Hi, next project. Our customers build automated cold stores for vaccines, and people still spend hours at 2 to 8 °C refilling the shelves. They want a mobile manipulator to fit into their systems: a self-driving robot with its own load of cartons, an arm and a gripper, which restocks the shelves by itself. Reckon on 120 a year.

It has to carry 20 kg of cartons, each 40 to 90 mm wide where they're gripped. The arm holds 5 kg at its tool mount, gripper included, and reaches at least 800 mm from its shoulder. The mount is ISO 9409-1-50-4-M6, because some customers will bolt on their own tool and come at a shelf from any angle. With the arm folded it stays within 700 mm wide and 900 mm long, and under 200 kg for the insulated floors. It drives at 1 m/s, crosses 5 mm door sills square on and runs an eight-hour shift, drawing 400 W on average. The docks are there already: 48 V, two contacts 60 mm apart, 100 mm above the floor, with a pilot contact between them. Condensation is normal, and nothing may hang out that could catch on a shelf.

People share the aisles. It must notice them all round, and anyone in gloves must be able to stop it from either side. If power fails, the arm and the carton stay where they are, but staff can still move robot and arm out of the way with a flat battery. Aim for €25,000 to build. We have machining, sheet metal, welding, printing, painting and assembly in house, and regular suppliers for castings, forgings, mouldings, extrusions, gears and electronics.

**Design reasoning**

**What the aisle and the arm ask for**

- Arm level at full stretch with 5 kg: I estimate 128 N m at the shoulder, 56 at the elbow and 11 at the wrist, still to be measured.
- Energy: 400 W × 8 h = 3,200 Wh.
- Sill: if a drive wheel carries a third of a 190 kg loaded robot (620 N), lifting it over 5 mm takes 620 × 0.027 m = 17 N m.
- Everything works wet and cold, so the joints' gears are sealed, the body's steel sheet is painted, and axle and guide rods are plated.

**Decisions**

1. **The arm stands behind the tray.** Side by side fits 700 mm with the tray's 404 mm side and the arm's 162 mm foot across, but puts the arm about 200 mm off the middle, so the robot tips sooner when it reaches out to that side. In line, the arm stands in the middle and the body is 585 mm wide. The price is weight at the rear.

2. **Two driven wheels at mid-length, with four castors.** The robot turns on the spot with two motors; four driven omnidirectional wheels would double the drive units. If all castors were fixed to the frame, front castors on a 5 mm sill would lift the drive wheels 5 × 300/610 = 2.5 mm off the floor. So each drive wheel shares a rocker with a front castor, and takes about 70% of the rocker's load. The pivot is 75 mm high and 90 mm ahead of the wheel, so drive force alone can't lever the castor up below a friction of 90/75 = 1.2. The rear castors are fixed to the deck, to steady the arm.

3. **Steel chassis, aluminium frame above.** The chassis is a folded channel of 3.04 mm S235. The deck on it is 6.35 mm 5052: about 7 kg, against 21 kg in steel. Four 25.4 mm square posts take the arm's load down to the chassis. At 128 N m, posts 145 mm apart see about 440 N each, under 1 MPa.

4. **Two 48 V, 40 Ah packs.** One holds 1,920 Wh and lasts 4.8 hours. Two give 3,840 Wh, 3,072 of it before docking at 20%. One lies low in the chassis, the other on the cabinet floor.

5. **Six axes, with links of 468 and 455 mm.** Five axes can hold a tool plumb on a level floor, but can't set it at any angle. Together the links reach 923 mm. At 800 mm the elbow is still bent 60° from straight, so the arm stays easy to control.

6. **One joint layout in three sizes.** Each cartridge has a frameless motor, a 100:1 strain wave gear, a crossed roller bearing and a spring-applied brake. Large sets at all six joints would add 1.55 kg at each of the last three, which alone is 37 N m more at the shoulder: 165, against a rated 137.

   | Joint | Needed, N m | Gear rated / peak | Motor × 100, before losses | Brake × 100 |
   |---|---|---|---|---|
   | J2 | 128 | 137 / 333 | 240 | 300 |
   | J3 | 56 | 67 / 157 | 105 | 90 |
   | J4, J5 | 11 | 24 / 54 | 42 | 35 |

   J1 is vertical and uses the large size; on a level floor it only accelerates the arm. J6 turns the tool about its own axis and uses the small one. J2 and J3 need a gear efficiency of at least 53%, which cold grease will test. J1's bearing takes the 128 N m as a tilt: 1.7 kN across its 74 mm roller circle, to be checked against the supplier's rating.

7. **Sand-cast links in A356.** Five hollow housings at 120 sets a year don't repay die-casting tools within the cost aim, and milling them from solid would turn most of the block into chips. Walls are 4.5 mm. Even J2's full 128 N m on the narrow run of the upper arm, about 62 × 92 mm, gives under 6 MPa, so casting and stiffness set the wall.

8. **Each jaw has its own motor and screw.** Jaws coupled to one motor always close on the tool's centre and would drag an off-centre carton. The pads open from 3 to 120 mm. The motor gives 8 mN m × 4.4 × 0.9 = 32 mN m; a 1 mm lead at 36% efficiency turns that into about 70 N. A 4 kg carton then needs a friction of 39/(2 × 70) = 0.28. The screws lock themselves, so the grip stays when power fails.

9. **Cartons stand in three raised rows.** The gripper's camera reaches 32 mm below the fingertips, so it needs the 82 mm trench between rows. Even raised above them, it hangs beside the cartons and needs that room. Seats on 70 mm posts let the fingers reach cartons while the jaws stay above the deck.

10. **Seeing and stopping.** Two 270° laser scanners hang at opposite corners in a 44 mm gap round the body. A stop button stands 12 mm proud on each side, for a flat glove. Two held buttons release the wheel brakes or the arm's, from a small battery of their own.

11. **Cables run inside.** Four cores run from one drive board to the next through the hollow joints. The camera's coaxial cable passes through them in one length, to the tool contacts.

12. **Covers without moulds.** At 120 sets, printed caps, rolled sheet skins and routed ABS deck tops avoid tooling.

**Making 120 sets**

- Links: sand cast round cores, the two long ones with 1.5° of draft; seats, bores, seams and lugs are milled.
- Joint housings: turned 6061. Motor shafts: 42CrMo4, hardened and ground. Output flanges, bearing caps and lock rings: turned C45.
- Chassis, skirts, skins, trays and plates: laser cut, most of them bent; the large body corners are rolled.
- Posts, stiles and spacers: sawn bar, then drilled.
- Gripper body, jaws and fingers: milled 6061.
- Arm caps, socket guard, port pocket and stop dishes: printed resin, painted.
- Bought: gears, motors, bearings, brakes, drive boards, wheel units, castors, packs, computers, scanners and cameras.

**Building one, and opening it again**

1. Weld and coat the chassis; fit axle, power electrics and rockers.
2. Bolt on the deck with its rear castors, then waist, lower battery, dock contacts and skirts.
3. Build the cabinet floor on the bench, set it on two dowels and bolt it from above. Add shelf, roof and shoulder.
4. Fit skins, tray, seats and deck.
5. Add upper arm, then forearm and wrist, feeding the cores through as the links meet. Caps go on last, all but the shoulder's in a bead of silicone.
6. Screw on the finished gripper. Calibrate, then test after a cold soak.

For service, the side panels come off, a hatch in the cabinet floor opens the power electrics, and four M4 screws free the gripper.

**Against the brief**

- Width 611 mm of 700 over the stop buttons: met.
- Length 815 mm of 900 from antenna to dock contacts: met if the arm travels with its upper arm plumb and its forearm over the tray. Leaning back, its elbow overhangs the rear.
- Mass: specified at 150 kg; the sum of the pieces is nearer 170. With 20 kg of cartons that makes 190 of 200, too close for an estimate: to be weighed and, if over, given aluminium skins.
- Reach 923 mm for 800: met. 5 kg: not shown; an estimated 128 N m leaves J2's rated 137 only 7%. The links must be weighed, lightened if it's over, and tested cold.
- Tool mount: met in pattern: four M6 on 50 mm, boss 63, recess 31.5. Screw heads leave a spigot 5 mm of that recess; it must be deeper if the standard asks more. It is on the arm's own flange, and its 6 mm pin hole is open. A pin left in the flange would keep off every tool without a hole for it, so the gripper's 16 mm pin is pressed 10 mm into its adapter, reaches 6 mm into the flange and comes off with the adapter.
- 20 kg of cartons, 40 to 90 mm: the jaws open to 120 and the seats are 106 inside. Met for size; grip on damp cartons to be tested. The seats bear 20 kg: 196 N amid one, posts 300 mm apart, gives 85 MPa even without the seat's lips, against a yield of 193. Room for 20 kg depends on the cartons' weight, still to be asked.
- Speed: 840°/s on a 150 mm wheel is 1.1 m/s for 1, met.
- Sill: the rockers need about 1.5° of their 3°, and a drive wheel 17 of its 20 N m rated. Grip on a damp floor isn't shown: drive wheels need a friction of 27/70 = 0.39 on the edge, the small rear castors a push of 20/37.5 = 0.53 of their load. Wheel loads are to be worked out and grip tested; if it slips, larger castors or drive wheels.
- Shift at 400 W: missed on one charge; docking at 20% leaves 3,072 Wh for 3,200. Larger packs must close that, or a charge in mid-shift if the customer agrees; capacity at 2 °C to be tested.
- Dock contacts 60 mm apart at 100 mm, with pilot: met.
- Condensation: to be tested. Of the arm's caps, only the shoulder's has a gasket. Bare seams would let water in at the others and at the forearm's cover, so these are set in a bead of neutral-curing silicone, with a dab under the head of every cap screw. Whatever comes off for service gets a new bead. The drive boards are bought lacquered. The units and boards in the chassis and the vented cabinet must be too, and the joints' blackened bearing caps and lock rings need plating.
- Nothing to catch on a shelf: met on the arm's links, where the cables run inside. The body's antenna and stop buttons stand 12 mm out, and need sloping rims if they catch. The tool socket stands 9 mm off the flange, so a sloping guard surrounds it. Missed at the gripper: two thin leads lie open on its top, the camera hangs 32 mm below the fingertips, and the carton sensor's bracket reaches 104 mm to one side. The camera must move out past the gripper's end and up above the fingertips, with the sensor close beside it; what both then still see, and whether the camera still clears the next row of cartons, has to be tried. The leads need a sloping cover, which follows their new way.
- All-round sensing, stops on both sides, holding and manual release: provided; to be tested.
- €25,000: not costed; that takes quotes before release. Sand castings, shared joint layout, printed covers and sheet work serve it.

Weak spots, the first two still open:
- Two pivots and two rear castors make four supports, so a twisted floor can unload one corner. If a drive wheel then slips, the rear castors need a pivoting beam.
- The arm has no hard stops, so software alone protects its cables. The joints must get end stops.
- The lower battery comes out only after the rear skirt and dock plate.

Open points, not yet in the model that follows:
- Tipping: sideways, 150 kg × 9.81 × 0.194 m = 285 N m resists the arm's 128 at rest, but neither J2's peak of 333 nor the 300 with which its brake can catch a moving arm. A raised arm, started or caught, also pushes sideways at its shoulder, 806 mm up. Before release, the arm controller must cap J2's torque and, the further the arm reaches out or up, its speed, at values still to be worked out; work at full stretch gets slower. Tipping to the rear must be tested.
- The new places of camera and carton sensor, and the cover over their leads: no release without them.
- Larger packs or an agreed charge in mid-shift, end stops in the joints, and plating on their bearing caps and lock rings.

design.py (build123d, millimetres) builds the pieces and their assembly, and ends with product, the parts list, where each made piece names the folder of its shop programs. Its other words: bodies: what moves as one, the first standing still; joins: how the copies of a body hold; joints: a tree, each at 0 in the pose drawn; stops: copies that meet at the end of a range; couples: gears, screws, belts and cables; rolls: how it runs on the floor; cables: drawn only; order: each copy with the way it comes from, and how far; show: about six seconds of the product at work; along: threaded on before the wire is fixed; carries: the load of its use; yearly: how many are made in a year; spec: the ratings, loads, sizes and flows of such a product; drives: what moves each axis; tools: tool points with their payload. Part 1 of 5:

FILE: design.py
"""Mobile manipulator that restocks vaccines: a differential-drive base, a cabinet with a tray, and a six-axis arm with a two-drive gripper."""

import functools
import math
from bisect import bisect
from collections import defaultdict
from dataclasses import dataclass
from itertools import accumulate

from build123d import *


# ---------------------------------------------------------------- Stock and screws
SKIN, STOUT, SHEET, PLATE, HEAVY = 1.52, 2.28, 3.04, 4.76, 6.35  # stock thicknesses
CLEAR = {2: 2.4, 2.5: 2.9, 3: 3.4, 4: 4.5, 5: 5.5, 6: 6.6, 8: 9}  # clearance holes, ISO 273
PITCH = {2: 0.4, 2.5: 0.45, 3: 0.5, 4: 0.7, 5: 0.8, 6: 1, 8: 1.25}
HEAD = {2: 3.8, 2.5: 4.5, 3: 5.5, 4: 7, 5: 8.5, 6: 10, 8: 13}  # socket heads, ISO 4762
KEY = {2: 1.5, 2.5: 2, 3: 2.5, 4: 3, 5: 4, 6: 5, 8: 6}
WELD_NUT_HOLE = 6  # DIN 929, M4
CIRCLIP = {16: (1, 15.2, 3.7, 2.2), 17: (1, 16.2, 3.8, 2.3), 19: (1.2, 18, 3.9, 2.5), 20: (1.2, 19, 4, 2.6), 24: (1.2, 22.9, 4.4, 3), 25: (1.2, 23.9, 4.4, 3)}  # DIN 471: thickness, groove, lug, width
KEYWAY = {2: (1.2, 1), 3: (1.8, 1.4), 4: (2.5, 1.8)}  # DIN 6885, by the key's width: depth in the shaft and in the hub
UP = (Align.CENTER, Align.CENTER, Align.MIN)
DOWN = (Align.CENTER, Align.CENTER, Align.MAX)


def circle_of(pcd, n, start=0, step=None):
    return [(pcd / 2 * math.cos(a), pcd / 2 * math.sin(a)) for a in (math.radians(start + k * (step or 360 / n)) for k in range(n))]


def corners_of(w, h, x=0, y=0):
    return [(x + i * w / 2, y + k * h / 2) for i in (-1, 1) for k in (-1, 1)]


# ---------------------------------------------------------------- Body
WIDTH, CORNER = 585, 32
LENGTH = 800
TONGUE_Z, SKIRT_Z, BASE_Z, CABINET_Z, DECK_Z, TOP_Z = 44, 106, 216, 260, 558, 656  # heights above the floor
HALF_W, HALF_L = WIDTH / 2, LENGTH / 2

# ---------------------------------------------------------------- Arm: axes and pose
ARM_Y = 250
SHOULDER_Z, UPPER_ARM, FOREARM, FLANGE = 806, 468, 455, 148
YAW, LEAN, SLOPE, TOOL_TURN = 8, 20, 30, -16  # J1; upper arm back from plumb; forearm below level; J6
GAP = 0.5  # between a blue ring and the link that turns beside it
WALL = 4.5  # castings
CAP_WALL = 2.5


@dataclass(frozen=True)
class Drive:
    """One size of joint cartridge. Its z runs toward the output, from the ledge that it is bolted to."""

    name: str
    size: int  # strain wave set: frame size, outer diameter, width, pitch diameter, pilot, length of the cup
    od: float
    width: float
    teeth_d: float
    pilot: float
    cup: float
    boss: float  # flexspline's boss: diameter, thickness, bore
    boss_t: float
    spigot: float
    pcd: float  # through bolts: circle, thread, number (each third is short and holds the cartridge together), lengths
    m: float
    n: int
    short: int
    long: int
    out_pcd: float  # output screws: circle, number, thread, length; dowel and its circle; thickness of the link's floor
    out_n: int
    out_m: float
    out_screw: int
    dowel: float
    dowel_pcd: float
    floor: float
    roller: tuple  # crossed roller bearing: bore, outside, width, rollers' circle
    seal: tuple  # output seal: bore, outside, width
    lock: tuple  # lock ring on its inner ring: the thread's pitch, the spanner's holes
    shoulder_t: float  # the output flange's shoulder behind that ring
    cap_t: float
    flange_t: float
    motor: tuple  # frameless motor: outside, stack, end winding, stator's bore, rotor's bore, rim
    case: float  # motor housing's outside
    ball: tuple  # shaft bearings: bore, outside, width, name
    retainer: tuple  # of the rear one: its screws' circle, thread and length, and its own thickness
    key_sizes: tuple  # width and length of the keys under wave generator and brake hub
    spring: tuple  # wave washer on the front one: outside, inside, thickness, height fitted and free, newtons
    lip: tuple  # shaft seal: outside, width
    tube: tuple  # cable tube: ground outside, the stock's outside, bore
    tube_lip: tuple  # its seal, in the shaft's nose: outside, width
    tail: tuple  # its bearing, in the shaft's tail: outside, width, name
    brake: tuple  # body, height
    post: tuple  # standoffs, the brake's screws and the leads: circle, thread; the standoffs' length
    rated: tuple  # N m of the joint rated and peak, of the motor and of the brake; degrees a second
    grams: tuple  # gear set, roller bearing, stator, rotor, brake, drive board
    amps: int  # the drive's peak
    cores: tuple  # diameters of a 48 V core in its tube and of a motor's lead

    journal = property(lambda j: j.ball[0] + TIGHT_SHAFT)  # the shaft's seats for bearings and rotor
    rotor_seat = property(lambda j: j.motor[4] - 0.03)
    wave_bore = property(lambda j: j.ball[0] - 1)
    rim = property(lambda j: j.od + 4)  # motor housing's flange
    recess = property(lambda j: j.flange_t + 1.5)
    gear_z = property(lambda j: j.flange_t + j.width)
    boss_z = property(lambda j: j.gear_z + j.cup)
    roller_z = property(lambda j: j.boss_z + j.shoulder_t)
    cap_z = property(lambda j: j.roller_z + j.roller[2])
    nose_z = property(lambda j: j.cap_z + j.cap_t)
    out_z = property(lambda j: j.nose_z + j.m + 1)
    stand = property(lambda j: j.out_z - j.recess)  # output face beyond the housing's end
    plate_z = property(lambda j: j.flange_t - 2.5)
    stack_z = property(lambda j: j.plate_z - 1 - j.motor[2] - j.motor[1])
    front_z = property(lambda j: j.stack_z + j.motor[1] + 2.8)  # front bearing
    seal_z = property(lambda j: j.front_z + j.ball[2] + j.spring[3] + 0.2 + j.lip[1])  # the shaft seal's front
    wave_z = property(lambda j: (j.seal_z + 0.7, j.seal_z + 1.7 + j.key_sizes[0][1]))  # wave generator's hub, from its shoulder to its circlip
    tip_z = property(lambda j: j.wave_z[1] + 5)  # the shaft's nose
    wall_z = property(lambda j: j.stack_z - j.motor[2] - 1)
    rear_z = property(lambda j: j.wall_z - j.ball[2])  # rear bearing, between the housing's lip and the retainer
    back_z = property(lambda j: j.rear_z - BACK_LIP)  # the brake's seat
    brake_pilot = property(lambda j: j.case - 2.4)  # the rim round that seat
    hub_z = property(lambda j: j.rear_z - j.key_sizes[1][1] - 0.6)  # the brake hub's end
    ring_z = property(lambda j: j.back_z - j.brake[1] - 2.5)  # encoder rings' faces
    tail_z = property(lambda j: j.ring_z + 2.5)  # the shaft's tail
    tube_z = property(lambda j: j.out_z - 2.5)  # where the cable tube stops in the output flange
    board_z = property(lambda j: j.back_z - j.post[2])  # drive board's front face
    keys = property(lambda j: ((*j.key_sizes[0], j.wave_bore / 2, sum(j.wave_z) / 2), (*j.key_sizes[1], j.ball[0] / 2, (j.rear_z + j.hub_z) / 2 + 0.2)))  # each with its seat's radius, and its middle
    grooves = property(lambda j: ((j.wave_bore, j.wave_z[1] - 0.1), (j.ball[0], j.hub_z - CIRCLIP[j.ball[0]][0])))  # the hubs' circlips: size, and where the groove begins
    relief = property(lambda j: (j.roller[0] - 1.4 * j.lock[0], j.cap_z - 1.2, 1.8))  # behind the lock ring's thread: its root, where it begins, its width
    lock_z = property(lambda j: j.out_z - 0.5)  # the lock ring's front, clear of the next link
    room = property(lambda j: j.od + 2)  # bore of the hub that turns round the nose
    ledge_t = property(lambda j: 2 * j.m + 2)  # the wall that the long bolts screw into
    shorts = property(lambda j: circle_of(j.pcd, j.n)[::3])
    longs = property(lambda j: [p for k, p in enumerate(circle_of(j.pcd, j.n)) if k % 3])
    outs = property(lambda j: circle_of(j.out_pcd, j.out_n))
    pin = property(lambda j: circle_of(j.dowel_pcd, 1, 180 / j.out_n))
    posts = property(lambda j: circle_of(j.post[0], 3))
    ears = property(lambda j: circle_of(j.post[0], 3, BRAKE_EARS))
    retainer_screws = property(lambda j: circle_of(j.retainer[0], 4, 15))
    retainer_z = property(lambda j: j.wall_z + j.retainer[3] - j.retainer[2])  # under their heads, which are sunk below the brake's seat
    leads = property(lambda j: circle_of(j.post[0], 3, 45, 15))  # the sockets of the motor's three phases, on the board's front
    brake_lead = property(lambda j: circle_of(j.post[0], 1, 300)[0])
    lanes = property(lambda j: circle_of(j.cores[0] + COAX + 0.1, 4, -15))  # where the four cores of the harness lie in the tube, round the camera's cable
    reach = property(lambda j: j.case / 2 - 12.5)  # from the axis to their sockets, on the board's back
    plugs = property(lambda j: [circle_of(2 * j.reach, 1, angle)[0] for angle in (30, 60, 90, 150)])
    onward = property(lambda j: [(-2, (k - 1.5) * (j.cores[0] + 1.6) - j.reach) for k in range(4)])  # the sockets of the next four, which leave along its x
    plug_z = property(lambda j: j.board_z - BOARD - 3)


LARGE = Drive("large", 32, 110, 14, 81.3, 90, 24, 52, 5, 26, 100, 5, 12, 65, 75, 40, 8, 8, 16, 4, 50, 8, (60, 90, 13, 74.2), (70, 78, 4), (1, 2.5), 3, 4.5, 7,
              (85, 23, 5.5, 63, 51, 2.2), 91, (25, 37, 7, 6805), (46, 2.5, 6, STOUT), ((4, 10), (3, 8)), (36.6, 31, 0.5, 1.7, 3, 100), (32, 4), (15, 15.875, 12.7), (21, 3), (21, 4, 6702),
              (66, 15), (76, 3, 20), (137, 333, 2.4, 3, 180), (890, 330, 461, 191, 260, 45), 45, (3, 3))
MEDIUM = Drive("medium", 25, 85, 10, 63.5, 68, 22, 40, 4, 20, 75, 4, 12, 55, 65, 30, 8, 6, 14, 3, 34, 6, (40, 65, 10, 52), (48, 56, 4), (0.75, 2), 3, 4, 6.5,
               (60, 22, 4.5, 43, 33, 1.8), 66, (20, 32, 7, 6804), (39, 2, 5, 1.9), ((3, 8), (2, 6)), (31.6, 26.4, 0.4, 1.6, 2.5, 50), (26, 4), (12, 12.7, 10.3), (16, 3), (18, 4, 6701),
               (42, 12), (52, 3, 17), (67, 157, 1.05, 0.9, 180), (390, 155, 220, 100, 85, 25), 20, (2.4, 2))
SMALL = Drive("small", 20, 70, 7.5, 50.8, 54, 21.5, 32, 3, 16, 62, 3, 12, 50, 60, 23, 8, 4, 12, 3, 24, 5, (30, 55, 10, 42.1), (38, 46, 3), (0.75, 2), 2.5, 3, 6,
              (50, 14, 4, 35, 26, 1.6), 55, (17, 26, 5, 6803), (32, 2, 5, SKIN), ((2, 6), (2, 6)), (25.6, 21.4, 0.35, 1.4, 2.1, 40), (23, 3), (10, 10.2, 7.8), (14, 3), (15, 4, 6700),
              (38, 11), (46, 2.5, 16), (24, 54, 0.42, 0.35, 180), (270, 120, 112, 49, 55, 17), 12, (2.4, 1.5))
RATIO = 100
PLAY = 0.04  # off the shaft, at every pilot
TIGHT_SHAFT, TIGHT_SEAT, TIGHT_BUSH = 0.01, 0.01, 0.08  # interference: k5 and m6 shafts and pins, K7 bearing seats, polymer bushes and seals
UNDERSIZE = 0.02  # of a hole that a dowel is pressed into
NIP = 0.15  # the output bearing's outer ring stands so far proud of its seat, and is clamped even at its least width, 0.1 under
BACK_LIP, RING_HOLD = 1, 1.2  # the lip behind the rear bearing, and how far it and the retainer reach over the outer ring
BRAKE_TEETH, BRAKE_EARS, BRAKE_PLATE = 12, 90, 2  # of the hub on which the brake's disc floats; where the brake's first ear points; its plate
COAX = 1.8  # the camera's cable
BOARD = 1.6


@dataclass(frozen=True)
class Tee:
    """A T-shaped joint housing with its slanting cap. The barrel lies along X with its output end at +X, and the branch points down."""

    drive: Drive
    barrel: tuple  # (x, radius) at the cap's end, at the belly and at the output end
    branch: tuple  # radius, length, blend
    seam: tuple  # x on the axis, slant, room for a gasket
    edge: float  # round on the cap's end
    screw_y: float  # cap screws, each side of the axis
    ring: float  # width of the blue ring at the output end

    end = property(lambda t: t.barrel[2][0])
    ledge = property(lambda t: t.end - t.drive.recess)
    out = property(lambda t: t.end + t.drive.stand)
    mouth = property(lambda t: t.end + t.ring + GAP)  # where the next link begins
    lug = property(lambda t: t.seam[0] + 4.5)  # the spot faces that the cap seats on


SHOULDER = Tee(LARGE, ((-84, 60.5), (0, 67), (77, 63.5)), (63.5, 143, 11), (-38, 28, 1.7), 8, 53, 8.5)
ELBOW = Tee(MEDIUM, ((-66, 48), (-10, 50.5), (56, 48.5)), (46, 85, 7), (-37, 23, 0), 7, 38, 13.5)
WRIST = Tee(SMALL, ((-60, 36.5), (0, 41.5), (50, 39)), (39, 87, 10), (-30, 32, 0), 7, 27, 8)
GASKET_T = 2.5  # before the shoulder's cap squeezes it
ROLL_RING = 7.5  # J4's blue ring
ROLL_FACE = ELBOW.branch[1] + GAP + ROLL_RING  # where the forearm begins, from the elbow's axis
ROLL_OUT = ROLL_FACE - SMALL.stand
ROLL_FLOOR_T = 8  # the elbow's floor, on which forearm, wrist and load hang
ACCESS, ACCESS_Z = 30, ELBOW.barrel[1][1] - 3.5  # hole in the elbow's back for J4's output screws, and the seat of its plug
ACCESS_PAD = ACCESS + 8  # cast inside the back, so that a whole wall is left under that seat
LUG_STOCK, SPOT_FACE = 1.8, 11
CAP_NOTCH = 12  # each screw's well opens through the cap's rim for this length


@dataclass(frozen=True)
class Hub:
    """The cup at a link's end that turns round a joint's nose, along Y, and its flat white cap."""

    tee: Tee
    x: float  # along the link
    radii: tuple  # at the mouth, at the floor, at the end
    end: float
    cap: tuple  # radius, height, round, length of its screws
    way: tuple  # cable way into the link, a slot three times as long as wide: y, width

    drive = property(lambda h: h.tee.drive)
    floor = property(lambda h: h.tee.out + h.drive.floor)  # the floor's outer face
    toward = property(lambda h: -1 if h.x else 1)  # the way along X to the link's middle
    screws = property(lambda h: circle_of(2 * (h.cap[0] - h.cap[2] - 4), 2, 90))
    seat = property(lambda h: h.tee.out + 0.5 + h.cap[3])  # under the cap screws' heads


SHOULDER_HUB = Hub(SHOULDER, 0, (63.5, 60, 56), 151, (53, 14, 8, 20), (151, 12))
ELBOW_HUB = Hub(ELBOW, UPPER_ARM, (48.5, 47, 43), 124, (40, 11, 6, 20), (122, 11))
WRIST_HUB = Hub(WRIST, FOREARM, (39, 39, 38), 104, (36, 12, 6, 12), (104, 9))
# Sections of the links: x along the link, y from and to, half depth
UPPER_ARM_ROWS = ((0, 90, 146, 58, 5), (55, 90, 161, 59, 5), (105, 90, 164, 57, 5), (170, 89, 161, 55, 5), (287, 84, 152, 51, 5),
                  (353, 79, 145, 48, 5), (420, 74, 136, 46, 5), (UPPER_ARM, 73, 120, 43.5, 5))
FOREARM_ROWS = ((ROLL_FACE, -46, 46, 46, 2), (119, -47, 59, 47, 2.1), (149, -47, 77, 47, 2.2), (188, -28, 96, 45, 2.4), (235, 0, 108, 42, 2.6),
                (300, 22, 113, 39, 2.8), (390, 36, 113, 36, 3), (425, 40, 112.5, 35, 3), (FOREARM, 42, 101, 35, 3))
COVER_SEAT, COVER_FACE, COVER_PCD, COVER_HOLE, COVER_WAY = 146, 153, 68, 57, SMALL.reach  # J4's rear cover, and the height of the cable way under it
FOREARM_INSIDE = ((COVER_SEAT, 47), (185, 50), (310, 60), (405, 66), (FOREARM + 5, 66))  # the side arm's inner face
DRAFT = math.tan(math.radians(1.5))

# ---------------------------------------------------------------- Foot, tool flange and gripper
ARM_PLATE = (340, 215, 19.05)
ARM_PLATE_Y = 237.5
FOOT_D, FOOT_T, FOOT_PCD = 162, 12, 142
FOOT_Z = DECK_Z + ARM_PLATE[2]
FOOT_FACE = SHOULDER_Z - SHOULDER.branch[1] + LARGE.recess - FOOT_Z  # from J1's ledge
TOOL_D, TOOL_BOSS, TOOL_PCD, TOOL_RECESS = 77, 63, 50, 31.5  # ISO 9409-1-50-4-M6
TOOL_FACE = FLANGE - WRIST.branch[1] + SMALL.recess  # from J6's ledge
SOCKET_ANGLE, TEACH_ANGLE = 155, 65
TOOL_FLOOR, TOOL_CLOCK = SMALL.out_z + SMALL.floor, TEACH_ANGLE - 180 / SMALL.out_n  # under the heads of J6's output screws, and how their circle is turned
TOOL_FITTINGS, TOOL_WIRES = 46.5, TOOL_FLOOR + 1.3  # heights of socket and button, and of their wire holes
ADAPTER_T = 11
CONTACT_D, CONTACT_Z, LEAD_SLOT = 24, (-1, 5, 9), (4.8, 3.2)  # the gripper's plug and the contacts over it; the slot for the camera's and the sensor's leads
GRIP_W, GRIP_L, GRIP_H = 34, 196, 33
GRIP_WALL, GRIP_ROOF, GRIP_END = 2, 3, 6
GRIP_EARS, GRIP_SCREWS, GRIP_PINS = (66, 30, 4), corners_of(56, 18), [(0, 28), (-25, 0)]  # its screws lie outside the body, so it comes off whole
LANE_X, LANE_Z, ROD_X, ROD_Z, ROD_D, ROD_BUSH = 6.8, -11.2, 6.5, -26.5, 6.35, 7.938  # lead screws and guide rods
ROD_GROUND = ROD_D - PLAY  # wrapped bushes take their size from their seats, so their play comes off the rods
SERVO_D, SERVO_L, SERVO_PILOT, SERVO_SCREWS = 16, 80, 8, circle_of(13, 2, -45, 90)
SERVO_LEADS = [(3.5, 7.5), (-3.5, -7.5)]  # holes in the roof
LEAD, NUT_D, NUT_FLANGE = 1, 7, (10, 3)  # a lead of 1 locks itself, so nothing drops when power fails
RELEASE_HOLE = 5  # in the far end: a key of 1.5 winds that jaw back by hand, which frees whatever the two hold
MOUNT_T, MOUNT_SCREW_Z = 9, -20.5  # the block in the middle that both servos pull against
JAW_W, JAW_L, JAW_H, JAW_Y = 64, 26, 11, 61
JAW_STROKE = (JAW_Y + JAW_L / 2 + NUT_FLANGE[1] + GRIP_END - GRIP_L / 2, JAW_Y - (JAW_L + MOUNT_T) / 2)  # the pads open from 3 to 120
JAW_TOP = -GRIP_H - 0.5
FINGER_H, FINGER_T, FINGER_SCREWS = 33, 10, 20
PAD_T, FINGER_PAD, JAW_PAD = 3, (7, 26), (15, 10)  # a pad at each end of the jaw's bar keeps a case from swinging
BRACKET_Y, BRACKET_X, BRACKET_Z, BRACKET_T = -118.5, 104, -16, 9
BRACKET_SCREWS = [(5.5, -4.5), (5.5, -12.5)]
CAMERA, CAMERA_Z = (29, 29, 48), -46
CAMERA_SCREWS = [(0, CAMERA_Z - 10), (0, CAMERA_Z - 38)]

# ---------------------------------------------------------------- Base
UNDER = BASE_Z - HEAVY  # underside of the base's deck
TUB_X, TUB_Y, TUB_Z, TUB_FLANGE, TUB_BEND = 135, 372, 46, 165, 4
BAY_Z = TUB_Z + SHEET
POSTS = [(x, y) for y in (-290, 150, 295) for x in (-150, 150)]
TUB_SCREWS = [(x, y) for y in (-230, 60, 222) for x, _ in POSTS[:2]]
SPACER_L, SPACER_SCREWS, SPACER_BORE = 63.5, circle_of(46, 2, 90), (14.5, 34)  # a block under each post; its bolts to the chassis, and the counterbore of the post's screw
POST_PIN, DECK_PIN = (8, -8), (0, 13.5)  # dowels from a post's middle: one clocks post, floor and block, and two find the cabinet's place on the deck
TRACK, WHEEL_D, WHEEL_W, MOTOR_Z, MOTOR_D = 480, 150, 44, 150, 62
MOTOR_SCREWS = corners_of(62, 62)
PIVOT_Y, PIVOT_Z = -90, WHEEL_D / 2  # lower than it is far from the drive wheel, so the tyre slips before it can lever the rocker up
AXLE_D, AXLE_X, ROCK = 19, 178, 3
AXLE_BAR = 19.05  # the bushes' size too; the axle is ground under it, so the rockers swing freely once it is plated and their bushes are pressed in
AXLE_SCREWS = [(-100, PIVOT_Z), (100, PIVOT_Z)]
BULKHEADS = (-365, PIVOT_Y - AXLE_D / 2 - SHEET)  # their front faces
MOTOR_WINDOW, MOTOR_WINDOW_Z, POWER_SLOT, POWER_SLOT_Z = (200, 44, 12), 122, (160, 24, 10), 180  # cable ways in the middle one
BATTERY, BATTERY_Y, BATTERY_EAR = (210, 140, 310), 356, 3  # it slides in from behind until its ears meet the rails at that y
BATTERY_PLUGS, BATTERY_PLUG_Z = (-60, -48, -30, 30, 48, 60), 160  # plus, minus, the two of its charge port, the link to the upper pack, enable
ROCKER_X, STOP_ARM = 166, 100
ROCKER_TOP = PIVOT_Z + (UNDER - 6 - PIVOT_Z) * math.cos(math.radians(ROCK)) - (STOP_ARM + 4.5) * math.sin(math.radians(ROCK))
STOPS = [(side * (ROCKER_X + 7), PIVOT_Y + way * STOP_ARM) for side in (-1, 1) for way in (-1, 1)]
PIVOT_HUB, PIVOT_PCD, BUSH = (137, 176, 36, 70), 54, (22.2, 16, 30, 1.5)  # hub from, to, body, flange; bush outside, length, flange
CASTOR_X, CASTOR_Y, CASTOR_Z, CASTOR_D, TRAIL = 219, (-310, 300), 112, 85, 25
CASTOR_PLATE = 10
CASTOR_SCREWS = corners_of(40, 50)
STOOL_W, STOOL_L, STOOL_FLANGE, STOOL_BEND = 78, 102, 26, 6
STOOL_SCREWS = corners_of(56, STOOL_L + 32)
TONGUE_X, TONGUE_Y = 141, 120
SKIRT_SCREWS = [(x, y) for x in (-HALF_W + 15, HALF_W - 15) for y in (-335, -40)] + [(x, -HALF_L + 15) for x in (-120, 120)]
PORT = (-44.5, 130.5, 95, 85)  # middle and size of the pocket in the front skirt
PORT_BACK, PORT_EARS = -378, [(PORT[0] - 58, PORT[1]), (PORT[0] + 58, PORT[1])]
NETWORK, NETWORK_SCREWS = [(-65.5, 158), (-24, 158)], 28
JACK, MAIN_SWITCH = (-66, 117), (-28, 116)
SPEAKER, SPEAKER_SIZE, SPEAKER_SCREWS = (72.5, 127.5), 73, corners_of(58, 58)
DOCK_Z, DOCK, DOCK_SCREWS = 100, (110, 46), corners_of(128, 28)
DOCK_PAD, DOCK_PILOT = (40, 30), (8, 18)  # the pilot lies between the two pads; it is smaller, so it makes only when they are well on
BATTERY_SCREWS, DOCK_Y = [(x, z) for z in (DOCK_Z, 175) for x in (-120, 120)], BATTERY_Y + BATTERY_EAR + HEAVY
WAIST_X, WAIST_Y, WAIST_SLOTS = 215, 330, (-198, 0, 198)
WAIST_END_SCREWS, WAIST_END_FLANGE, WAIST_SIDE_SCREWS = (-110, 110), 130, (-260, 60, 260)
HATCH, HATCH_Y = (244, 175, 15), -212.5  # from the cabinet down to the base's electrics, for cables and for service
POWER_BOARD, POWER_BOARD_AT, POWER_BOARD_SCREWS = (120, 70), (-62, -266), corners_of(110, 60)
POWER_IN, POWER_OUTS = (42, -16), [(9.5 * k, 18) for k in range(-5, 6)]  # its plugs

# ---------------------------------------------------------------- Cabinet and deck
FLOOR_Z, ROOF_Z = CABINET_Z + PLATE, DECK_Z - PLATE
POST, STILE, STILE_Y, STILE_SCREWS = 25.4, 19.05, 262, (295, 523)
STILES = [(side * (HALF_W - SKIN - STILE / 2), y) for side in (-1, 1) for y in (-STILE_Y, STILE_Y)]
SHELF_Z, SHELF_SCREW_Z, RISER, RISER_Y = 400, 382, (180, 40, 15), -190
SCREEN, SCREEN_Z, SCREEN_CASE, DISPLAY, SCREEN_SCREWS = (255, 175, 6), 431, (223, 143), (206, 116), corners_of(239, 120)
BUTTON_X, BUTTON_Z, BUTTON_PITCH, BUTTON_HOLE = 195, 495, 55, 22.3
BUTTONS = [(BUTTON_X, BUTTON_Z - k * BUTTON_PITCH) for k in range(3)]
ANTENNA = (-BUTTON_X, BUTTON_Z)
STOP_Z, STOP_WELL = 602, (64, 72, 14)  # a stop button in the middle of each side of the deck band: its height; its dish's hole, flange and depth
STOP_BASE, STOP_HEAD, STOP_DEPTH = 3, 23, 20  # the button's collar and mushroom, and its short body, which ends before the tray
STOP_PROUD = STOP_BASE + STOP_HEAD - STOP_WELL[2]  # beyond the band: twice the stroke, so a flat palm or a forearm trips it
STOP_LEADS = [(215, -339), (-215, 339)]  # their cables' grommets in the roof
RELEASES = {"Wheel release": (-BUTTON_X, BUTTON_Z), "Arm release": (BUTTON_X, BUTTON_Z)}  # each lifts its brakes only while it is held; on the far face
GROMMET_HOLE = 12
EYE_Z, FAN_Z, FAN_SCREWS = 340, 460, corners_of(71.5, 71.5)  # depth camera and fan on the far face
LIGHT_L, LIGHT_H, LIGHT_Z, LAMP_BOARD, LAMP_SCREWS, LAMP_BACK = 92, 23, 314, (82, 22), [(-35, 0), (35, 0)], 7
LAMP_PLUG, LAMP_PINS = (0, 6.5), 2.5  # JST XH with four pins, and their pitch
SCANNERS, SCANNER_D = [(242, -340), (-242, 340)], 52
SCANNER_SCREWS = [(-36, 0), (0, 36)]
BAND_T, BAND_OUT, RIM_T, RIM_EDGE = 1.9, 1, 10, 7
BAND_X, BAND_Y = HALF_W + BAND_OUT, HALF_L + BAND_OUT
BAND_SCREWS, RIM_SCREWS = ([(BAND_X - e, y) for y in rows] + [(60, way * (BAND_Y - e)) for way in (-1, 1)] for e, rows in ((27, (-320, -100, 100, 320)), (14, (-320, 0, 320))))
TRAY_W, TRAY_L, TRAY_Y = 510, 404, -93
SEATS, SEAT_W, SEAT_LIP, SEAT_POST = (-194, 0, 194), 112, 16, 70  # three raised rows of cartons; the jaws grip across a row, and the camera dips into the trench beside it
SEAT_SCREWS, SEAT_Z, SEAT_BEND = corners_of(76, 300), DECK_Z + SKIN + SEAT_POST, 4


@dataclass(frozen=True)
class Unit:
    """A bought electrical unit in a case with a mounting ear at each side."""

    name: str
    sold_as: str
    size: tuple
    at: tuple
    grams: int
    finish: str
    m: int = 3
    most: int = 10  # sockets

    holes = property(lambda u: corners_of(u.size[0] + 2 * u.m + 10, u.size[1] - 20) if u.size[1] > 75 else circle_of(u.size[0] + 2 * u.m + 10, 2))
    sockets = property(lambda u: [(11 * (k - (n - 1) / 2), 8 - u.size[1] / 2) for n in [min((u.size[0] - 2) // 11, u.most)] for k in range(n)])
    spots = property(lambda u: [(u.at[0] + x, u.at[1] + y) for x, y in u.holes])


CONTACTOR = "DC contactor 48 V 100 A with mirror contact, coil 24 V"
PACK = "lithium iron phosphate battery 48 V 40 Ah for parallel use, with protection, 80 A fuse, thermistor, heater, enable input, charge gauge and CAN port"
PACK_GRAMS = 19000
BASE_UNITS = (
    Unit("Wheel drive", "two-axis servo drive 48 V 2 x 30 A with 40 A fuse, 24 V logic, safe torque off, brake outputs and brake release input", (112, 90, 40), (-52, -175), 700, "aluminium"),
    Unit("Converter", "DC converter 48 V to 24 V 15 A", (84, 66, 40), (66, -266), 550, "aluminium"),
    Unit("Contactor A", CONTACTOR, (36, 36, 52), (85, -213), 220, "black plastic"),
    Unit("Contactor B", CONTACTOR, (36, 36, 52), (85, -175), 220, "black plastic"),
    Unit("Precharge relay", "precharge relay 48 V with resistor 10 ohm 50 W, coil 24 V", (36, 36, 30), (85, -322), 110, "black plastic"),
    Unit("Fuse block", "fuse block 58 V with fuses of 80 A and 10 A, and a minus bar", (68, 28, 28), (76, -140), 130, "black plastic"))
FLOOR_UNITS = (
    Unit("Arm controller", "six-axis arm controller 48 V with 30 A fuse and current limit, field bus master, safety inputs, brake release input and brake chopper", (220, 200, 90), (0, -20), 3800, "#8c9096 paint", 4),
    Unit("Navigation computer", "navigation computer with inertial unit and two CAN ports, 24 V 25 W", (90, 160, 40), (-222, -130), 800, "#30343a paint", 4),
    Unit("Brake resistor", "aluminium-clad brake resistor 5 ohm 200 W with thermostat", (50, 160, 30), (215, -20), 450, "aluminium", 4),
    Unit("Light driver", "LED driver 24 V, four outputs of three colours, with bus input", (70, 44, 26), (0, 150), 90, "black plastic", 4),
    Unit("Release battery", "buffer battery 24 V 2 Ah with charger, protection, thermistor and two fused outputs", (60, 110, 45), (228, 150), 600, "#23406e paint", 4),
    Unit("Upper battery", PACK, (230, 165, 240), (0, 265), PACK_GRAMS, "#23406e paint", 6))
SHELF_UNITS = (
    Unit("Vision computer", "3D vision computer 24 V 40 W with a coaxial GMSL2 port that feeds its camera", (190, 140, 60), (0, -92), 1800, "#30343a paint"),
    Unit("Safety controller", "two-channel safety controller 24 V with network port", (190, 100, 75), (0, 50), 750, "yellow plastic", most=17),
    Unit("Router", "wireless router and network switch 24 V 8 W", (130, 80, 35), (0, -257), 400, "#30343a paint", most=11))


# ================================================================ Sketches that many pieces use
def turned(*points, plane=Plane.XZ):
    """Half section of a round piece through (radius, z); a third number is a chamfer on that corner."""
    points, corners = tuple(p for p, q in zip(points, points[1:] + points[:1]) if p[:2] != q[:2]), []
    for before, at, after in zip(points[-1:] + points[:-1], points, points[1:] + points[:1]):
        here = Vector(*at[:2])
        corners += [here + (Vector(*p[:2]) - here).normalized() * at[2] for p in (before, after)] if len(at) > 2 else [here]
    with BuildSketch(plane) as half:
        with BuildLine():
            Polyline(*corners, close=True)
        make_face()
    return half.sketch


def shaped(*points, plane=Plane.XY):
    """Flat outline through (x, y); a third number is that corner's radius."""
    with BuildSketch(plane) as flat:
        with BuildLine():
            Polyline(*[p[:2] for p in points], close=True)
        make_face()
        for p in points:
            if len(p) > 2 and p[2]:
                fillet(flat.vertices().sort_by_distance((p[0], p[1], 0))[0], p[2])
    return flat.sketch


def folded(*points, t, plane=Plane.XY):
    """Section of bent sheet. The points run along one face, with the metal on their left; a third number is a bend's inner radius."""
    at = [Vector(*p[:2]) for p in points]
    left = [Vector(0, 0, 1).cross(b - a).normalized() for a, b in zip(at, at[1:])]
    near, far = [points[0]], [tuple(at[0] + left[0] * t)[:2]]
    for p, here, a, b in zip(points[1:], at[1:], left, left[1:]):
        inward = a.cross(b).Z > 0
        near.append((*p[:2], p[2] + t * inward))
        far.append((*tuple(here + (a + b) * (t / (1 + a.dot(b))))[:2], p[2] + t * (not inward)))
    return shaped(*near, points[-1], tuple(at[-1] + left[-1] * t)[:2], *far[::-1], plane=plane)


def discs(d, spots, plane=Plane.XY):
    """Circles of one diameter."""
    with BuildSketch(plane) as flat:
        with Locations(*spots):
            Circle(d / 2)
    return flat.sketch


def windows(w, h, r, spots, plane=Plane.XY):
    """Rectangles of one size with round corners."""
    with BuildSketch(plane) as flat:
        with Locations(*spots):
            RectangleRounded(w, h, r) if r else Rectangle(w, h)
    return flat.sketch


def level(z):
    return Plane.XY.offset(z)


def across(x):
    """The plane square to X at x; its own axes are Y and Z."""
    return Plane.YZ.offset(x)


def upright(y):
    """The plane square to Y at y; its own axes are X and Z, and it faces -Y."""
    return Plane.XZ.offset(-y)


def link_section(x, y0, y1, depth, n):
    """Outline of a cast link across X; n is 2 for an ellipse and more for a fuller one. Both halves lean in from the parting by the draft."""
    y, half, lean, edges = (y0 + y1) / 2, (y1 - y0) / 2, DRAFT * depth * min(1, n - 2), []
    turns = [k * math.pi / 400 for k in range(401)]
    rise = [abs(math.sin(t)) ** (2 / n) if 0 < k < 400 else 0 for k, t in enumerate(turns)]
    for high in (depth, -depth):
        fine = [Vector(x, y + (half - lean * r) * math.copysign(abs(math.cos(t)) ** (2 / n), math.cos(t)), high * r) for t, r in zip(turns, rise)]
        run = [0, *accumulate((b - a).length for a, b in zip(fine, fine[1:]))]
        spots = [(bisect(run, s := run[-1] * k / 12) - 1, s) for k in range(1, 12)]
        points = [fine[0], *(fine[i] + (fine[i + 1] - fine[i]) * ((s - run[i]) / (run[i + 1] - run[i])) for i, s in spots), fine[-1]]
        ways = [Vector(0, -lean, way * high).normalized() * (run[-1] / 12) for way in (1, -1)]
        edges.append(Edge.make_spline(points, ways, parameters=list(range(13)), scale=False))
    return Face(Wire(edges))


def link_sections(rows, wall=0, count=16):
    """Sections at even steps on curves through the rows; with a wall, those of the room inside."""
    rates = [[(v - u) / (b[0] - a[0]) for u, v in zip(a, b)] for a, b in zip(rows, rows[1:])]
    slopes = [rates[0], *([2 * p * q / (p + q) if p * q > 0 else 0 for p, q in zip(a, b)] for a, b in zip(rates, rates[1:])), rates[-1]]
    sections = []
    for i in range(count):
        x = rows[0][0] + (rows[-1][0] - rows[0][0]) * i / (count - 1)
        k = min(bisect([r[0] for r in rows], x) - 1, len(rows) - 2)
        h = rows[k + 1][0] - rows[k][0]
        t = (x - rows[k][0]) / h
        _, y0, y1, depth, n = ((1 + 2 * t) * (1 - t) ** 2 * a + t * (1 - t) ** 2 * h * p + t * t * (3 - 2 * t) * b + t * t * (t - 1) * h * q
                               for a, b, p, q in zip(rows[k], rows[k + 1], slopes[k], slopes[k + 1]))
        sections.append(link_section(x, y0 + wall * math.hypot(1, rates[k][1]), y1 - wall * math.hypot(1, rates[k][2]), depth - wall, n))
    return sections


# ================================================================ The arm's skin
def barrel_section(t, inset=0, end_wall=0):
    """Half section of a tee's barrel and cap, or of what lies so far inside them."""
    (x0, r0), (x1, r1), (x2, r2) = t.barrel
    x0 += end_wall
    with BuildSketch() as half:
        with BuildLine():
            ThreePointArc((x0, r0 - inset), (x1, r1 - inset), (x2, r2 - inset))
            Polyline((x2, r2 - inset), (x2, 0), (x0, 0), (x0, r0 - inset))
        make_face()
        fillet(half.vertices().sort_by_distance((x0, r0, 0))[0], max(t.edge - inset, 2))
    return half.sketch


def seam_plane(t, offset=0):
    """The slanting seam between a tee and its cap; it faces the housing."""
    slant = math.radians(t.seam[1])
    return Plane((t.seam[0], 0, 0), (0, 1, 0), (math.cos(slant), 0, -math.sin(slant))).offset(offset)


@functools.cache
def tee_skin(t):
    radius, length, blend = t.branch
    with BuildPart() as skin:
        revolve(barrel_section(t).rotate(Axis.X, 90), Axis.X)
        Cylinder(radius, length, align=DOWN)
        fillet([e for e in skin.edges() if e.geom_type == GeomType.BSPLINE], blend)
    return skin.part


def hub_section(h):
    """Half section of a hub, about its own Y."""
    y0, (r0, r1, r2) = h.tee.mouth, h.radii
    with BuildSketch() as half:
        with BuildLine():
            Spline((r0, y0), (r1, h.tee.out), (r2, h.end - 1), tangents=((0, 1), ((r2 - r1) * 1.5, h.end - h.tee.out)))
            Polyline((r2, h.end - 1), (h.cap[0], h.end), (0, h.end), (0, y0), (r0, y0))
        make_face()
    return half.sketch


@functools.cache
def hub_skin(h):
    with BuildPart() as skin:
        revolve(hub_section(h), Axis.Y)
    return Pos(h.x, 0, 0) * skin.part.rotate(Axis.Y, 0 if h.x else 180)


@functools.cache
def upper_arm_skin():
    with BuildPart() as skin:
        loft(link_sections(UPPER_ARM_ROWS))
        add([hub_skin(SHOULDER_HUB), hub_skin(ELBOW_HUB)])
    return skin.part


def forearm_scoop(inset=0, back=COVER_SEAT):
    """Sections of the room that the forearm leaves for the wrist to swing in."""
    sections = []
    for z in (-60, 0, 60):
        (_, y0), *rest = [(x, y + inset + DRAFT * abs(z)) for x, y in FOREARM_INSIDE]
        sections.append(shaped((back - DRAFT * abs(z), -70), (back - DRAFT * abs(z), y0), *[(*p, 300) for p in rest[:-1]], rest[-1], (rest[-1][0], -70), plane=level(z)))
    return sections


@functools.cache
def forearm_loft():
    with BuildPart() as skin:
        loft(link_sections(FOREARM_ROWS))
    return skin.part


@functools.cache
def forearm_skin():
    with BuildPart() as skin:
        add(forearm_loft())
        loft(forearm_scoop(), ruled=True, mode=Mode.SUBTRACT)
        add(hub_skin(WRIST_HUB))
    return skin.part


# ================================================================ The arm's castings and covers
def barrel_plane(t):
    """Where the cartridge in a tee's barrel is bolted."""
    return across(t.ledge)


def branch_plane(t, j):
    """Where the cartridge in a tee's branch is bolted."""
    return Plane((0, 0, j.recess - t.branch[1]), (1, 0, 0), (0, 0, -1))


def hub_plane(h, y):
    return Plane((h.x, y, 0), (1, 0, 0), (0, 1, 0))


ROLL_PLANE = Plane((ROLL_FACE + SMALL.recess, 0, 0), (0, 1, 0), (-1, 0, 0))  # where J4's cartridge is bolted in the forearm
ROLL_FLOOR = Plane((0, 0, -ROLL_OUT), (1, 0, 0), (0, 0, 1))  # where its output meets the elbow


@functools.cache
def cartridge_seat(j):
    """What is machined for a cartridge: the recess for its flange, the pilot bore, and the tapped holes of its long bolts."""
    with BuildPart() as seat:
        revolve(turned((0, -j.ledge_t - 1), (j.case / 2, -j.ledge_t - 1), (j.case / 2, -0.5), (j.case / 2 + 0.5, 0), (j.rim / 2 + 0.2, 0),
                       (j.rim / 2 + 0.2, j.recess + 0.1), (0, j.recess + 0.1)), Axis.Z)
        extrude(discs(j.m, j.longs), -j.ledge_t - 1)
    return seat.part


@functools.cache
def output_seat(j, floor):
    """The holes in a floor that takes an output flange, from its face on z = 0: pilot, screws and dowel."""
    with BuildPart() as seat:
        revolve(turned((0, 0), (j.spigot / 2 + 0.3, 0), (j.spigot / 2, 0.3), (j.spigot / 2, floor), (0, floor)), Axis.Z)
        extrude(discs(CLEAR[j.out_m], j.outs), floor)
        extrude(discs(j.dowel + 0.1, j.pin), floor)
    return seat.part


def nose_room(j, mouth):
    """The bore round a joint's nose, from the output's face on z = 0 to its mouth."""
    with BuildPart() as room:
        revolve(turned((0, mouth), (j.room / 2 + 0.5, mouth), (j.room / 2, mouth + 0.5), (j.room / 2, 0), (0, 0)), Axis.Z)
    return room.part


def lug_sketch(t, extra=0):
    """The two lugs that a tee's cap is screwed to."""
    return windows(24, 9 + extra, 3, [(way * (t.screw_y + 8), 0) for way in (-1, 1)], across(t.lug - LUG_STOCK))


@functools.cache
def tee_room(t):
    """The cored room of a tee."""
    radius, length, _ = t.branch
    with BuildPart() as room:
        revolve(barrel_section(t, WALL).rotate(Axis.X, 90), Axis.X)
        if t is ELBOW:
            extrude(discs(2 * radius, [(0, 0)], level(ROLL_FLOOR_T - ROLL_OUT)), -20, mode=Mode.SUBTRACT)
            extrude(discs(ACCESS_PAD, [(0, 0)], level(ACCESS_Z - WALL)), 2 * WALL, mode=Mode.SUBTRACT)
        else:
            Cylinder(radius - WALL, length - t.drive.recess - t.drive.ledge_t, align=DOWN)
        extrude(discs(2 * t.barrel[2][1] + 2, [(0, 0)], across(t.ledge - t.drive.ledge_t)), 40, mode=Mode.SUBTRACT)
        extrude(lug_sketch(t), 9 + LUG_STOCK, mode=Mode.SUBTRACT)
    return room.part


def make_tee(t):
    """Shoulder, elbow or wrist housing."""
    with BuildPart() as tee:
        add(tee_skin(t))
        split(bisect_by=seam_plane(t), keep=Keep.TOP)
        add(tee_room(t), mode=Mode.SUBTRACT)
        add(barrel_plane(t) * cartridge_seat(t.drive), mode=Mode.SUBTRACT)
        if t is ELBOW:  # its branch turns round J4's nose
            add(ROLL_FLOOR * nose_room(SMALL, ROLL_OUT - t.branch[1]), mode=Mode.SUBTRACT)
            add(ROLL_FLOOR * output_seat(SMALL, ROLL_FLOOR_T), mode=Mode.SUBTRACT)
            Cylinder(ACCESS / 2, 60, align=UP, mode=Mode.SUBTRACT)
            extrude(discs(ACCESS + 3, [(0, 0)], level(ACCESS_Z)), 9, mode=Mode.SUBTRACT)
        else:
            add(branch_plane(t, t.drive) * cartridge_seat(t.drive), mode=Mode.SUBTRACT)
        extrude(discs(SPOT_FACE, circle_of(2 * t.screw_y, 2), across(t.lug)), -3, mode=Mode.SUBTRACT)
        extrude(discs(3, circle_of(2 * t.screw_y, 2), across(t.lug)), 9, mode=Mode.SUBTRACT)
    return tee.part


def make_tee_cap(t):
    """The slanting white cap, with a lip behind the seam and two bosses that seat on the lugs."""
    spots, gasket, tip = circle_of(2 * t.screw_y, 2), t.seam[2], t.barrel[0][0]
    rims = circle_of(2 * t.screw_y + 20, 2)
    with BuildPart() as lip:
        revolve(barrel_section(t, WALL + 1.3, 1).rotate(Axis.X, 90), Axis.X)
        split(bisect_by=seam_plane(t, 3), keep=Keep.BOTTOM)
        split(bisect_by=seam_plane(t, -gasket - 1), keep=Keep.TOP)
        extrude(lug_sketch(t, 4), 11, both=True, mode=Mode.SUBTRACT)
        if t is ELBOW:
            Cylinder(ACCESS_PAD / 2 + 1.5, 60, align=UP, mode=Mode.SUBTRACT)  # clears the pad round the access plug
    with BuildPart() as room:
        revolve(barrel_section(t, CAP_WALL, CAP_WALL).rotate(Axis.X, 90), Axis.X)
        split(bisect_by=seam_plane(t, -gasket - 3), keep=Keep.BOTTOM)
        revolve(barrel_section(t, WALL + 3.1, CAP_WALL).rotate(Axis.X, 90), Axis.X)
        extrude(discs(9, spots, across(t.lug)), tip - t.lug, mode=Mode.SUBTRACT)
        extrude(windows(20, 9, 0, rims, across(tip)), CAP_NOTCH + 1.5, mode=Mode.SUBTRACT)
    with BuildPart() as cap:
        add(tee_skin(t))
        split(bisect_by=seam_plane(t, -gasket), keep=Keep.BOTTOM)
        add(lip.part)
        add(room.part, mode=Mode.SUBTRACT)
        extrude(discs(9, spots, across(t.lug)), -14)
        extrude(discs(CLEAR[3], spots, across(t.lug)), -6, mode=Mode.SUBTRACT)
        extrude(discs(6.2, spots, across(t.lug - 5)), tip - t.lug, mode=Mode.SUBTRACT)
        extrude(windows(20, 6.2, 0, rims, across(tip)), CAP_NOTCH, mode=Mode.SUBTRACT)
    return cap.part


def make_shoulder_gasket():
    """The thin blue seal under the shoulder's cap: an oval ring on the seam, of closed-cell silicone sponge that the light cap can squeeze all round."""
    slant, belly = SHOULDER.seam[1], SHOULDER.barrel[1]
    across_r = belly[1] - 1.5
    along_r = across_r / math.cos(math.radians(slant))
    with BuildPart() as gasket:
        with BuildSketch():
            with Locations((0, 1.2)):
                Ellipse(across_r + 0.5, along_r - 0.3)
                Ellipse(across_r - 3.6, along_r - 5, mode=Mode.SUBTRACT)
        extrude(amount=GASKET_T)
    return gasket.part


@functools.cache
def link_room(rows, hubs):
    """The cored room along a link, with a cable way to the chamber under each flat cap."""
    with BuildPart() as room:
        loft(link_sections(rows, WALL))
        if rows is FOREARM_ROWS:
            loft(forearm_scoop(WALL, COVER_SEAT - 7), ruled=True, mode=Mode.SUBTRACT)
            split(bisect_by=across(ROLL_FACE + SMALL.recess + SMALL.ledge_t), keep=Keep.TOP)
            extrude(discs(COVER_HOLE, [(0, 0)], across(COVER_SEAT)), -10)
            extrude(windows(48, 12, 4, [(34, COVER_WAY)], across(COVER_SEAT - 12)), 31)
        for h in hubs:
            extrude(discs(2 * h.cap[0] + 10, [(0, 0)], hub_plane(h, h.tee.out - 2)), 40, mode=Mode.SUBTRACT)
            extrude(windows(h.way[1], 3 * h.way[1], 0.45 * h.way[1], [(h.way[0], 0)], across(h.x + h.toward * (h.cap[0] - 14))), h.toward * 32)
    return room.part


def hub_seat(h):
    """What is machined in a hub, from the output's face on z = 0: the bore round the nose, the floor's holes, and the seat of the cap."""
    j, mouth, end = h.drive, h.tee.mouth - h.tee.out, h.end - h.tee.out
    with BuildPart() as seat:
        add(nose_room(j, mouth))
        add(output_seat(j, j.floor))
        revolve(turned((0, j.floor), (h.cap[0] - 3, j.floor), (h.cap[0] - 3, end), (h.cap[0] + 0.5, end), (h.cap[0] + 0.5, end + 20), (0, end + 20)), Axis.Z)
        extrude(discs(3, h.screws), j.floor)
    return seat.part


def make_upper_arm():
    hubs = (SHOULDER_HUB, ELBOW_HUB)
    with BuildPart() as arm:
        add(upper_arm_skin())
        add(link_room(UPPER_ARM_ROWS, hubs), mode=Mode.SUBTRACT)
        for h in hubs:
            add(hub_plane(h, h.tee.out) * hub_seat(h), mode=Mode.SUBTRACT)
    return arm.part


def make_forearm():
    with BuildPart() as arm:
        add(forearm_skin())
        add(link_room(FOREARM_ROWS, (WRIST_HUB,)), mode=Mode.SUBTRACT)
        add(hub_plane(WRIST_HUB, WRIST.out) * hub_seat(WRIST_HUB), mode=Mode.SUBTRACT)
        add(ROLL_PLANE * cartridge_seat(SMALL), mode=Mode.SUBTRACT)
        extrude(discs(3, circle_of(COVER_PCD, 4), across(COVER_SEAT)), -9, mode=Mode.SUBTRACT)
    return arm.part


def make_forearm_cover():
    """Closes J4's back, and sweeps up into the side arm."""
    with BuildPart() as cover:
        with BuildSketch():
            with BuildLine():
                Polyline((COVER_FACE + 30, 47), (COVER_FACE + 30, 60), (COVER_SEAT - 5, 60), (COVER_SEAT - 5, -60), (COVER_FACE, -60), (COVER_FACE, 6))
                TangentArc((COVER_FACE, 6), (COVER_FACE + 30, 47), tangent=(0, 1))
            make_face()
        extrude(amount=55, both=True)
        loft(forearm_scoop(-1), ruled=True, mode=Mode.INTERSECT)
        add(forearm_loft(), mode=Mode.INTERSECT)
        extrude(discs(COVER_HOLE, [(0, 0)], across(COVER_FACE - 1.5)), -8, mode=Mode.SUBTRACT)
        extrude(shaped((COVER_SEAT - 2, 10), (COVER_FACE - 1.5, 10), (COVER_FACE + 2, 30), (COVER_FACE + 12, 44), (COVER_FACE + 12, 52), (COVER_SEAT - 2, 52),
                       plane=level(COVER_WAY)), 6, both=True, mode=Mode.SUBTRACT)
        extrude(discs(CLEAR[3], circle_of(COVER_PCD, 4), across(COVER_SEAT - 2)), 6, mode=Mode.SUBTRACT)
        extrude(discs(6.2, circle_of(COVER_PCD, 4), across(COVER_SEAT + 3.5)), 30, mode=Mode.SUBTRACT)
    return cover.part


def make_hub_cap(h):
    """A flat white cap; z = 0 is the hub's end."""
    radius, height, edge, _ = h.cap
    floor, seat = h.floor - h.end, h.seat - h.end
    with BuildPart() as cap:
        Cylinder(radius, height, align=UP)
        fillet(cap.edges().sort_by(Axis.Z)[-1], edge)
        Cylinder(radius - 3.3, 1.5, align=DOWN)
        revolve(turned((0, -2), (radius - 5, -2), (radius - 5, height - 2, edge / 2), (0, height - 2)), Axis.Z, mode=Mode.SUBTRACT)
        extrude(discs(9, h.screws, level(floor)), height - 1 - floor)
        extrude(discs(CLEAR[3], h.screws, level(floor)), 30, mode=Mode.SUBTRACT)
        extrude(discs(6.2, h.screws, level(seat)), 30, mode=Mode.SUBTRACT)
        extrude(discs(h.way[1], [(0, h.way[0] - h.end)], across(h.toward * (radius - 8))), h.toward * 10, mode=Mode.SUBTRACT)
    return cap.part


def make_ring(j, radius, width):
    """A blue ring. It is bonded round the cartridge and stands clear of the housing's end, so it comes out with the cartridge."""
    bore = j.od / 2 + 0.04
    with BuildPart() as ring:
        revolve(turned((bore, 0, 0.3), (j.rim / 2 - 0.8, 0), (j.rim / 2 + 0.2, 0.3), (radius, 0.3, 0.3), (radius, width, 0.3), (bore, width, 0.3)), Axis.Z)
    return ring.part


def make_foot():
    """The arm's foot, hidden by the deck; z runs down from J1's ledge."""
    j, radius, mouth = LARGE, SHOULDER.branch[0] - 0.5, LARGE.recess + SHOULDER.ring + GAP
    with BuildPart() as foot:
        revolve(turned((j.room / 2, mouth, 0.5), (radius, mouth, 0.5), (radius, FOOT_FACE - FOOT_T, 1), (FOOT_D / 2, FOOT_FACE - FOOT_T, 0.5), (FOOT_D / 2, FOOT_FACE, 0.5),
                       (50, FOOT_FACE, 0.5), (50, j.out_z + j.floor), (j.spigot / 2, j.out_z + j.floor), (j.spigot / 2, j.out_z), (j.room / 2, j.out_z)), Axis.Z)
        add(level(j.out_z) * output_seat(j, j.floor), mode=Mode.SUBTRACT)
        extrude(discs(CLEAR[8], circle_of(FOOT_PCD, 4, 45), level(FOOT_FACE)), -FOOT_T, mode=Mode.SUBTRACT)
        extrude(discs(6.1, circle_of(FOOT_PCD, 2), level(FOOT_FACE)), -FOOT_T, mode=Mode.SUBTRACT)
    return foot.part

def make_tool_flange():
    """ISO 9409-1-50-4-M6, with a skirt round J6's nose; z runs down from J6's ledge."""
    j, mouth, step = SMALL, SMALL.recess + WRIST.ring + GAP, TOOL_FACE - 6
    with BuildPart() as flange:
        revolve(turned((j.room / 2, mouth, 0.5), (TOOL_D / 2, mouth, 0.3), (TOOL_D / 2, step, 0.5), (TOOL_BOSS / 2, step), (TOOL_BOSS / 2, TOOL_FACE, 0.5),
                       (TOOL_RECESS / 2, TOOL_FACE, 0.5), (TOOL_RECESS / 2, TOOL_FLOOR), (j.spigot / 2, TOOL_FLOOR), (j.spigot / 2, j.out_z), (j.room / 2, j.out_z)), Axis.Z)
        add(Pos(0, 0, j.out_z) * Rot(0, 0, TOOL_CLOCK) * output_seat(j, j.floor), mode=Mode.SUBTRACT)
        extrude(discs(6, circle_of(TOOL_PCD, 4, 45), level(j.out_z)), TOOL_FACE, mode=Mode.SUBTRACT)
        extrude(discs(6, circle_of(TOOL_PCD, 1), level(j.out_z)), TOOL_FACE, mode=Mode.SUBTRACT)  # 6 H7, for the tool's own pin
        for angle in (SOCKET_ANGLE, TEACH_ANGLE):  # wire holes
            extrude(discs(2.5, [(0, TOOL_WIRES)], across(TOOL_RECESS / 2 - 1)).rotate(Axis.Z, angle), 25, mode=Mode.SUBTRACT)
    return flange.part


# ================================================================ Joint cartridges, in three sizes
def make_motor_housing(j):
    """A cup for the stator; its flange centres the circular spline. The rear bearing goes in from the front, down to a lip. Its back is the brake's flat seat, inside a rim that centres the brake."""
    outside, stator, seat = (j.case - PLAY) / 2, j.motor[0] / 2 + 0.025, (j.ball[1] - TIGHT_SEAT) / 2
    relief, lip, pilot, end = j.motor[0] / 2 - j.motor[5] + 1, j.ball[1] / 2 - RING_HOLD, j.brake_pilot / 2, j.back_z - 1
    with BuildPart() as cup:
        revolve(turned((lip, j.back_z), (pilot, j.back_z), (pilot, end, 0.3), (outside, end, 0.5), (outside, 0), (j.rim / 2, 0, 0.3), (j.rim / 2, j.recess, 0.3),
                       (j.od / 2, j.recess, 0.3), (j.od / 2, j.flange_t), (j.case / 2, j.flange_t, 0.3), (j.case / 2, j.plate_z), (stator, j.plate_z, 0.5), (stator, j.stack_z),
                       (relief, j.stack_z), (relief, j.wall_z), (seat, j.wall_z, 0.3), (seat, j.rear_z), (lip, j.rear_z)), Axis.Z)
        extrude(discs(j.m, j.shorts), j.flange_t, mode=Mode.SUBTRACT)
        extrude(discs(CLEAR[j.m], j.longs), j.flange_t, mode=Mode.SUBTRACT)
        extrude(discs(j.post[1], j.posts + j.ears, level(j.back_z)), j.wall_z - j.back_z, mode=Mode.SUBTRACT)
        extrude(discs(j.cores[1] + 1.2, j.leads, level(j.back_z)), j.wall_z - j.back_z, mode=Mode.SUBTRACT)
        extrude(discs(CLEAR[j.retainer[1]], j.retainer_screws, level(j.back_z)), j.wall_z - j.back_z, mode=Mode.SUBTRACT)
        extrude(discs(HEAD[j.retainer[1]] + 0.5, j.retainer_screws, level(j.back_z)), j.retainer_z - j.back_z, mode=Mode.SUBTRACT)
    return cup.part


def make_bearing_retainer(j):
    """Lies flat on the inside of the housing's back, and shuts the rear bearing's outer ring in against the wave generator's thrust; z = 0 is that face."""
    pcd, m, _, t = j.retainer
    with BuildPart() as retainer:
        Cylinder(pcd / 2 + m + 0.3, t, align=UP)
        Hole(j.ball[1] / 2 - RING_HOLD)
        extrude(discs(m, j.retainer_screws), t, mode=Mode.SUBTRACT)
    return retainer.part


def make_bearing_plate(j):
    """Carries the shaft seal and the front bearing, which slides in its seat; it is clamped under the circular spline."""
    seat, boss, rim, floor = j.ball[1] / 2 + 0.005, j.ball[1] / 2 + 2, (j.case - PLAY) / 2, j.front_z + j.ball[2] + j.spring[3]
    with BuildPart() as plate:
        revolve(turned((seat, j.front_z, 0.3), (boss, j.front_z), (boss, j.plate_z), (rim, j.plate_z, 0.3), (rim, j.flange_t, 0.3), (boss, j.flange_t),
                       (boss, j.seal_z, 0.3), (j.lip[0] / 2, j.seal_z, 0.3), (j.lip[0] / 2, floor), (seat, floor)), Axis.Z)
    return plate.part


def make_spring_washer(j):
    """Three waves, at its fitted height; it preloads both bearings through the front one's outer ring."""
    outside, inside, t, high, *_ = j.spring
    turns, wave = [math.radians(10 * k) for k in range(36)], (high - t) / 2
    rims = [Edge.make_spline([(d / 2 * math.cos(a), d / 2 * math.sin(a), wave + wave * math.cos(3 * a)) for a in turns], periodic=True) for d in (inside, outside)]
    with BuildPart() as washer:
        extrude(Face.make_surface_from_curves(*rims), t, (0, 0, 1))
    return washer.part


def key_plane(width, _, radius, z):
    """The floor of a key's seat in the motor shaft; its x runs along the shaft."""
    return Plane((radius - KEYWAY[width][0], 0, z), (0, 0, 1), (1, 0, 0))


def make_motor_shaft(j):
    """Hollow. Wave generator and brake hub each lie between a shoulder and a circlip, on a key in a closed seat. The cable tube's seal sits in its nose, the tube's bearing in its tail."""
    bore, seat, rotor, wave, lip, tail = j.tube[0] / 2 + 0.5, j.journal / 2, j.rotor_seat / 2, (j.wave_bore - TIGHT_SHAFT) / 2, j.tube_lip[0] / 2, (j.tail[0] - TIGHT_SEAT) / 2
    behind, ahead, shoulder = j.stack_z - 2, j.stack_z + j.motor[1] + 2, j.rear_z + j.ball[2]
    lip_z, stop_z = j.tip_z - j.tube_lip[1], j.tail_z + j.tail[1]
    with BuildPart() as shaft:
        revolve(turned((tail, j.tail_z, 0.3), (seat, j.tail_z, 0.3), (seat, shoulder), (seat + 1.2, shoulder), (seat + 1.2, behind - 0.8), (rotor + 1.5, behind - 0.8),
                       (rotor + 1.5, behind), (rotor, behind), (rotor, ahead, 0.5), (seat + 1.2, ahead), (seat + 1.2, j.front_z), (seat, j.front_z), (seat, j.wave_z[0], 0.2),
                       (wave, j.wave_z[0]), (wave, j.tip_z, 0.3), (lip, j.tip_z, 0.3), (lip, lip_z), (bore, lip_z), (bore, stop_z + 0.5), (tail - 1, stop_z + 0.5),
                       (tail - 1, stop_z), (tail, stop_z)), Axis.Z)
        for size, z in j.grooves:
            t, groove, *_ = CIRCLIP[size]
            revolve(turned((groove / 2, z), (size, z), (size, z + t + 0.1), (groove / 2, z + t + 0.1)), Axis.Z, mode=Mode.SUBTRACT)
        for key in j.keys:
            with BuildSketch(key_plane(*key)):
                SlotOverall(key[1], key[0])
            extrude(amount=key[0], mode=Mode.SUBTRACT)
    return shaft.part


def make_gear_housing(j):
    """Centred on the circular spline; seats the crossed roller bearing. Its faces, and those of the circular spline, are set with flange sealant."""
    outside, room, seat, top = (j.od - PLAY) / 2, round(j.teeth_d + 2.5) / 2, j.roller[1] / 2, j.cap_z + 1 - NIP
    shoulder = min(room, seat - 3)
    with BuildPart() as housing:
        revolve(turned((j.pilot / 2, j.gear_z, 0.3), (outside, j.gear_z, 0.3), (outside, top, 0.3), (seat, top, 0.3), (seat, j.roller_z), (shoulder, j.roller_z),
                       (shoulder, j.boss_z + 0.5), (room, j.boss_z + 0.5), (room, j.gear_z + 2.5), (j.pilot / 2, j.gear_z + 2.5)), Axis.Z)
        extrude(discs(CLEAR[j.m], circle_of(j.pcd, j.n), level(j.gear_z)), top - j.gear_z, mode=Mode.SUBTRACT)
    return housing.part


def make_bearing_cap(j):
    """Its spigot clamps the split outer ring while its flange still stands off the gear housing. It holds the output seal."""
    outside, spigot, bore = (j.od - PLAY) / 2, (j.roller[1] - PLAY) / 2, j.seal[1] / 2
    with BuildPart() as cap:
        revolve(turned((bore, j.cap_z), (spigot, j.cap_z, 0.3), (spigot, j.cap_z + 1), (outside, j.cap_z + 1, 0.3), (outside, j.nose_z, 0.5), (bore, j.nose_z, 0.3)), Axis.Z)
        extrude(discs(CLEAR[j.m], circle_of(j.pcd, j.n), level(j.cap_z + 1)), j.cap_t, mode=Mode.SUBTRACT)
    return cap.part
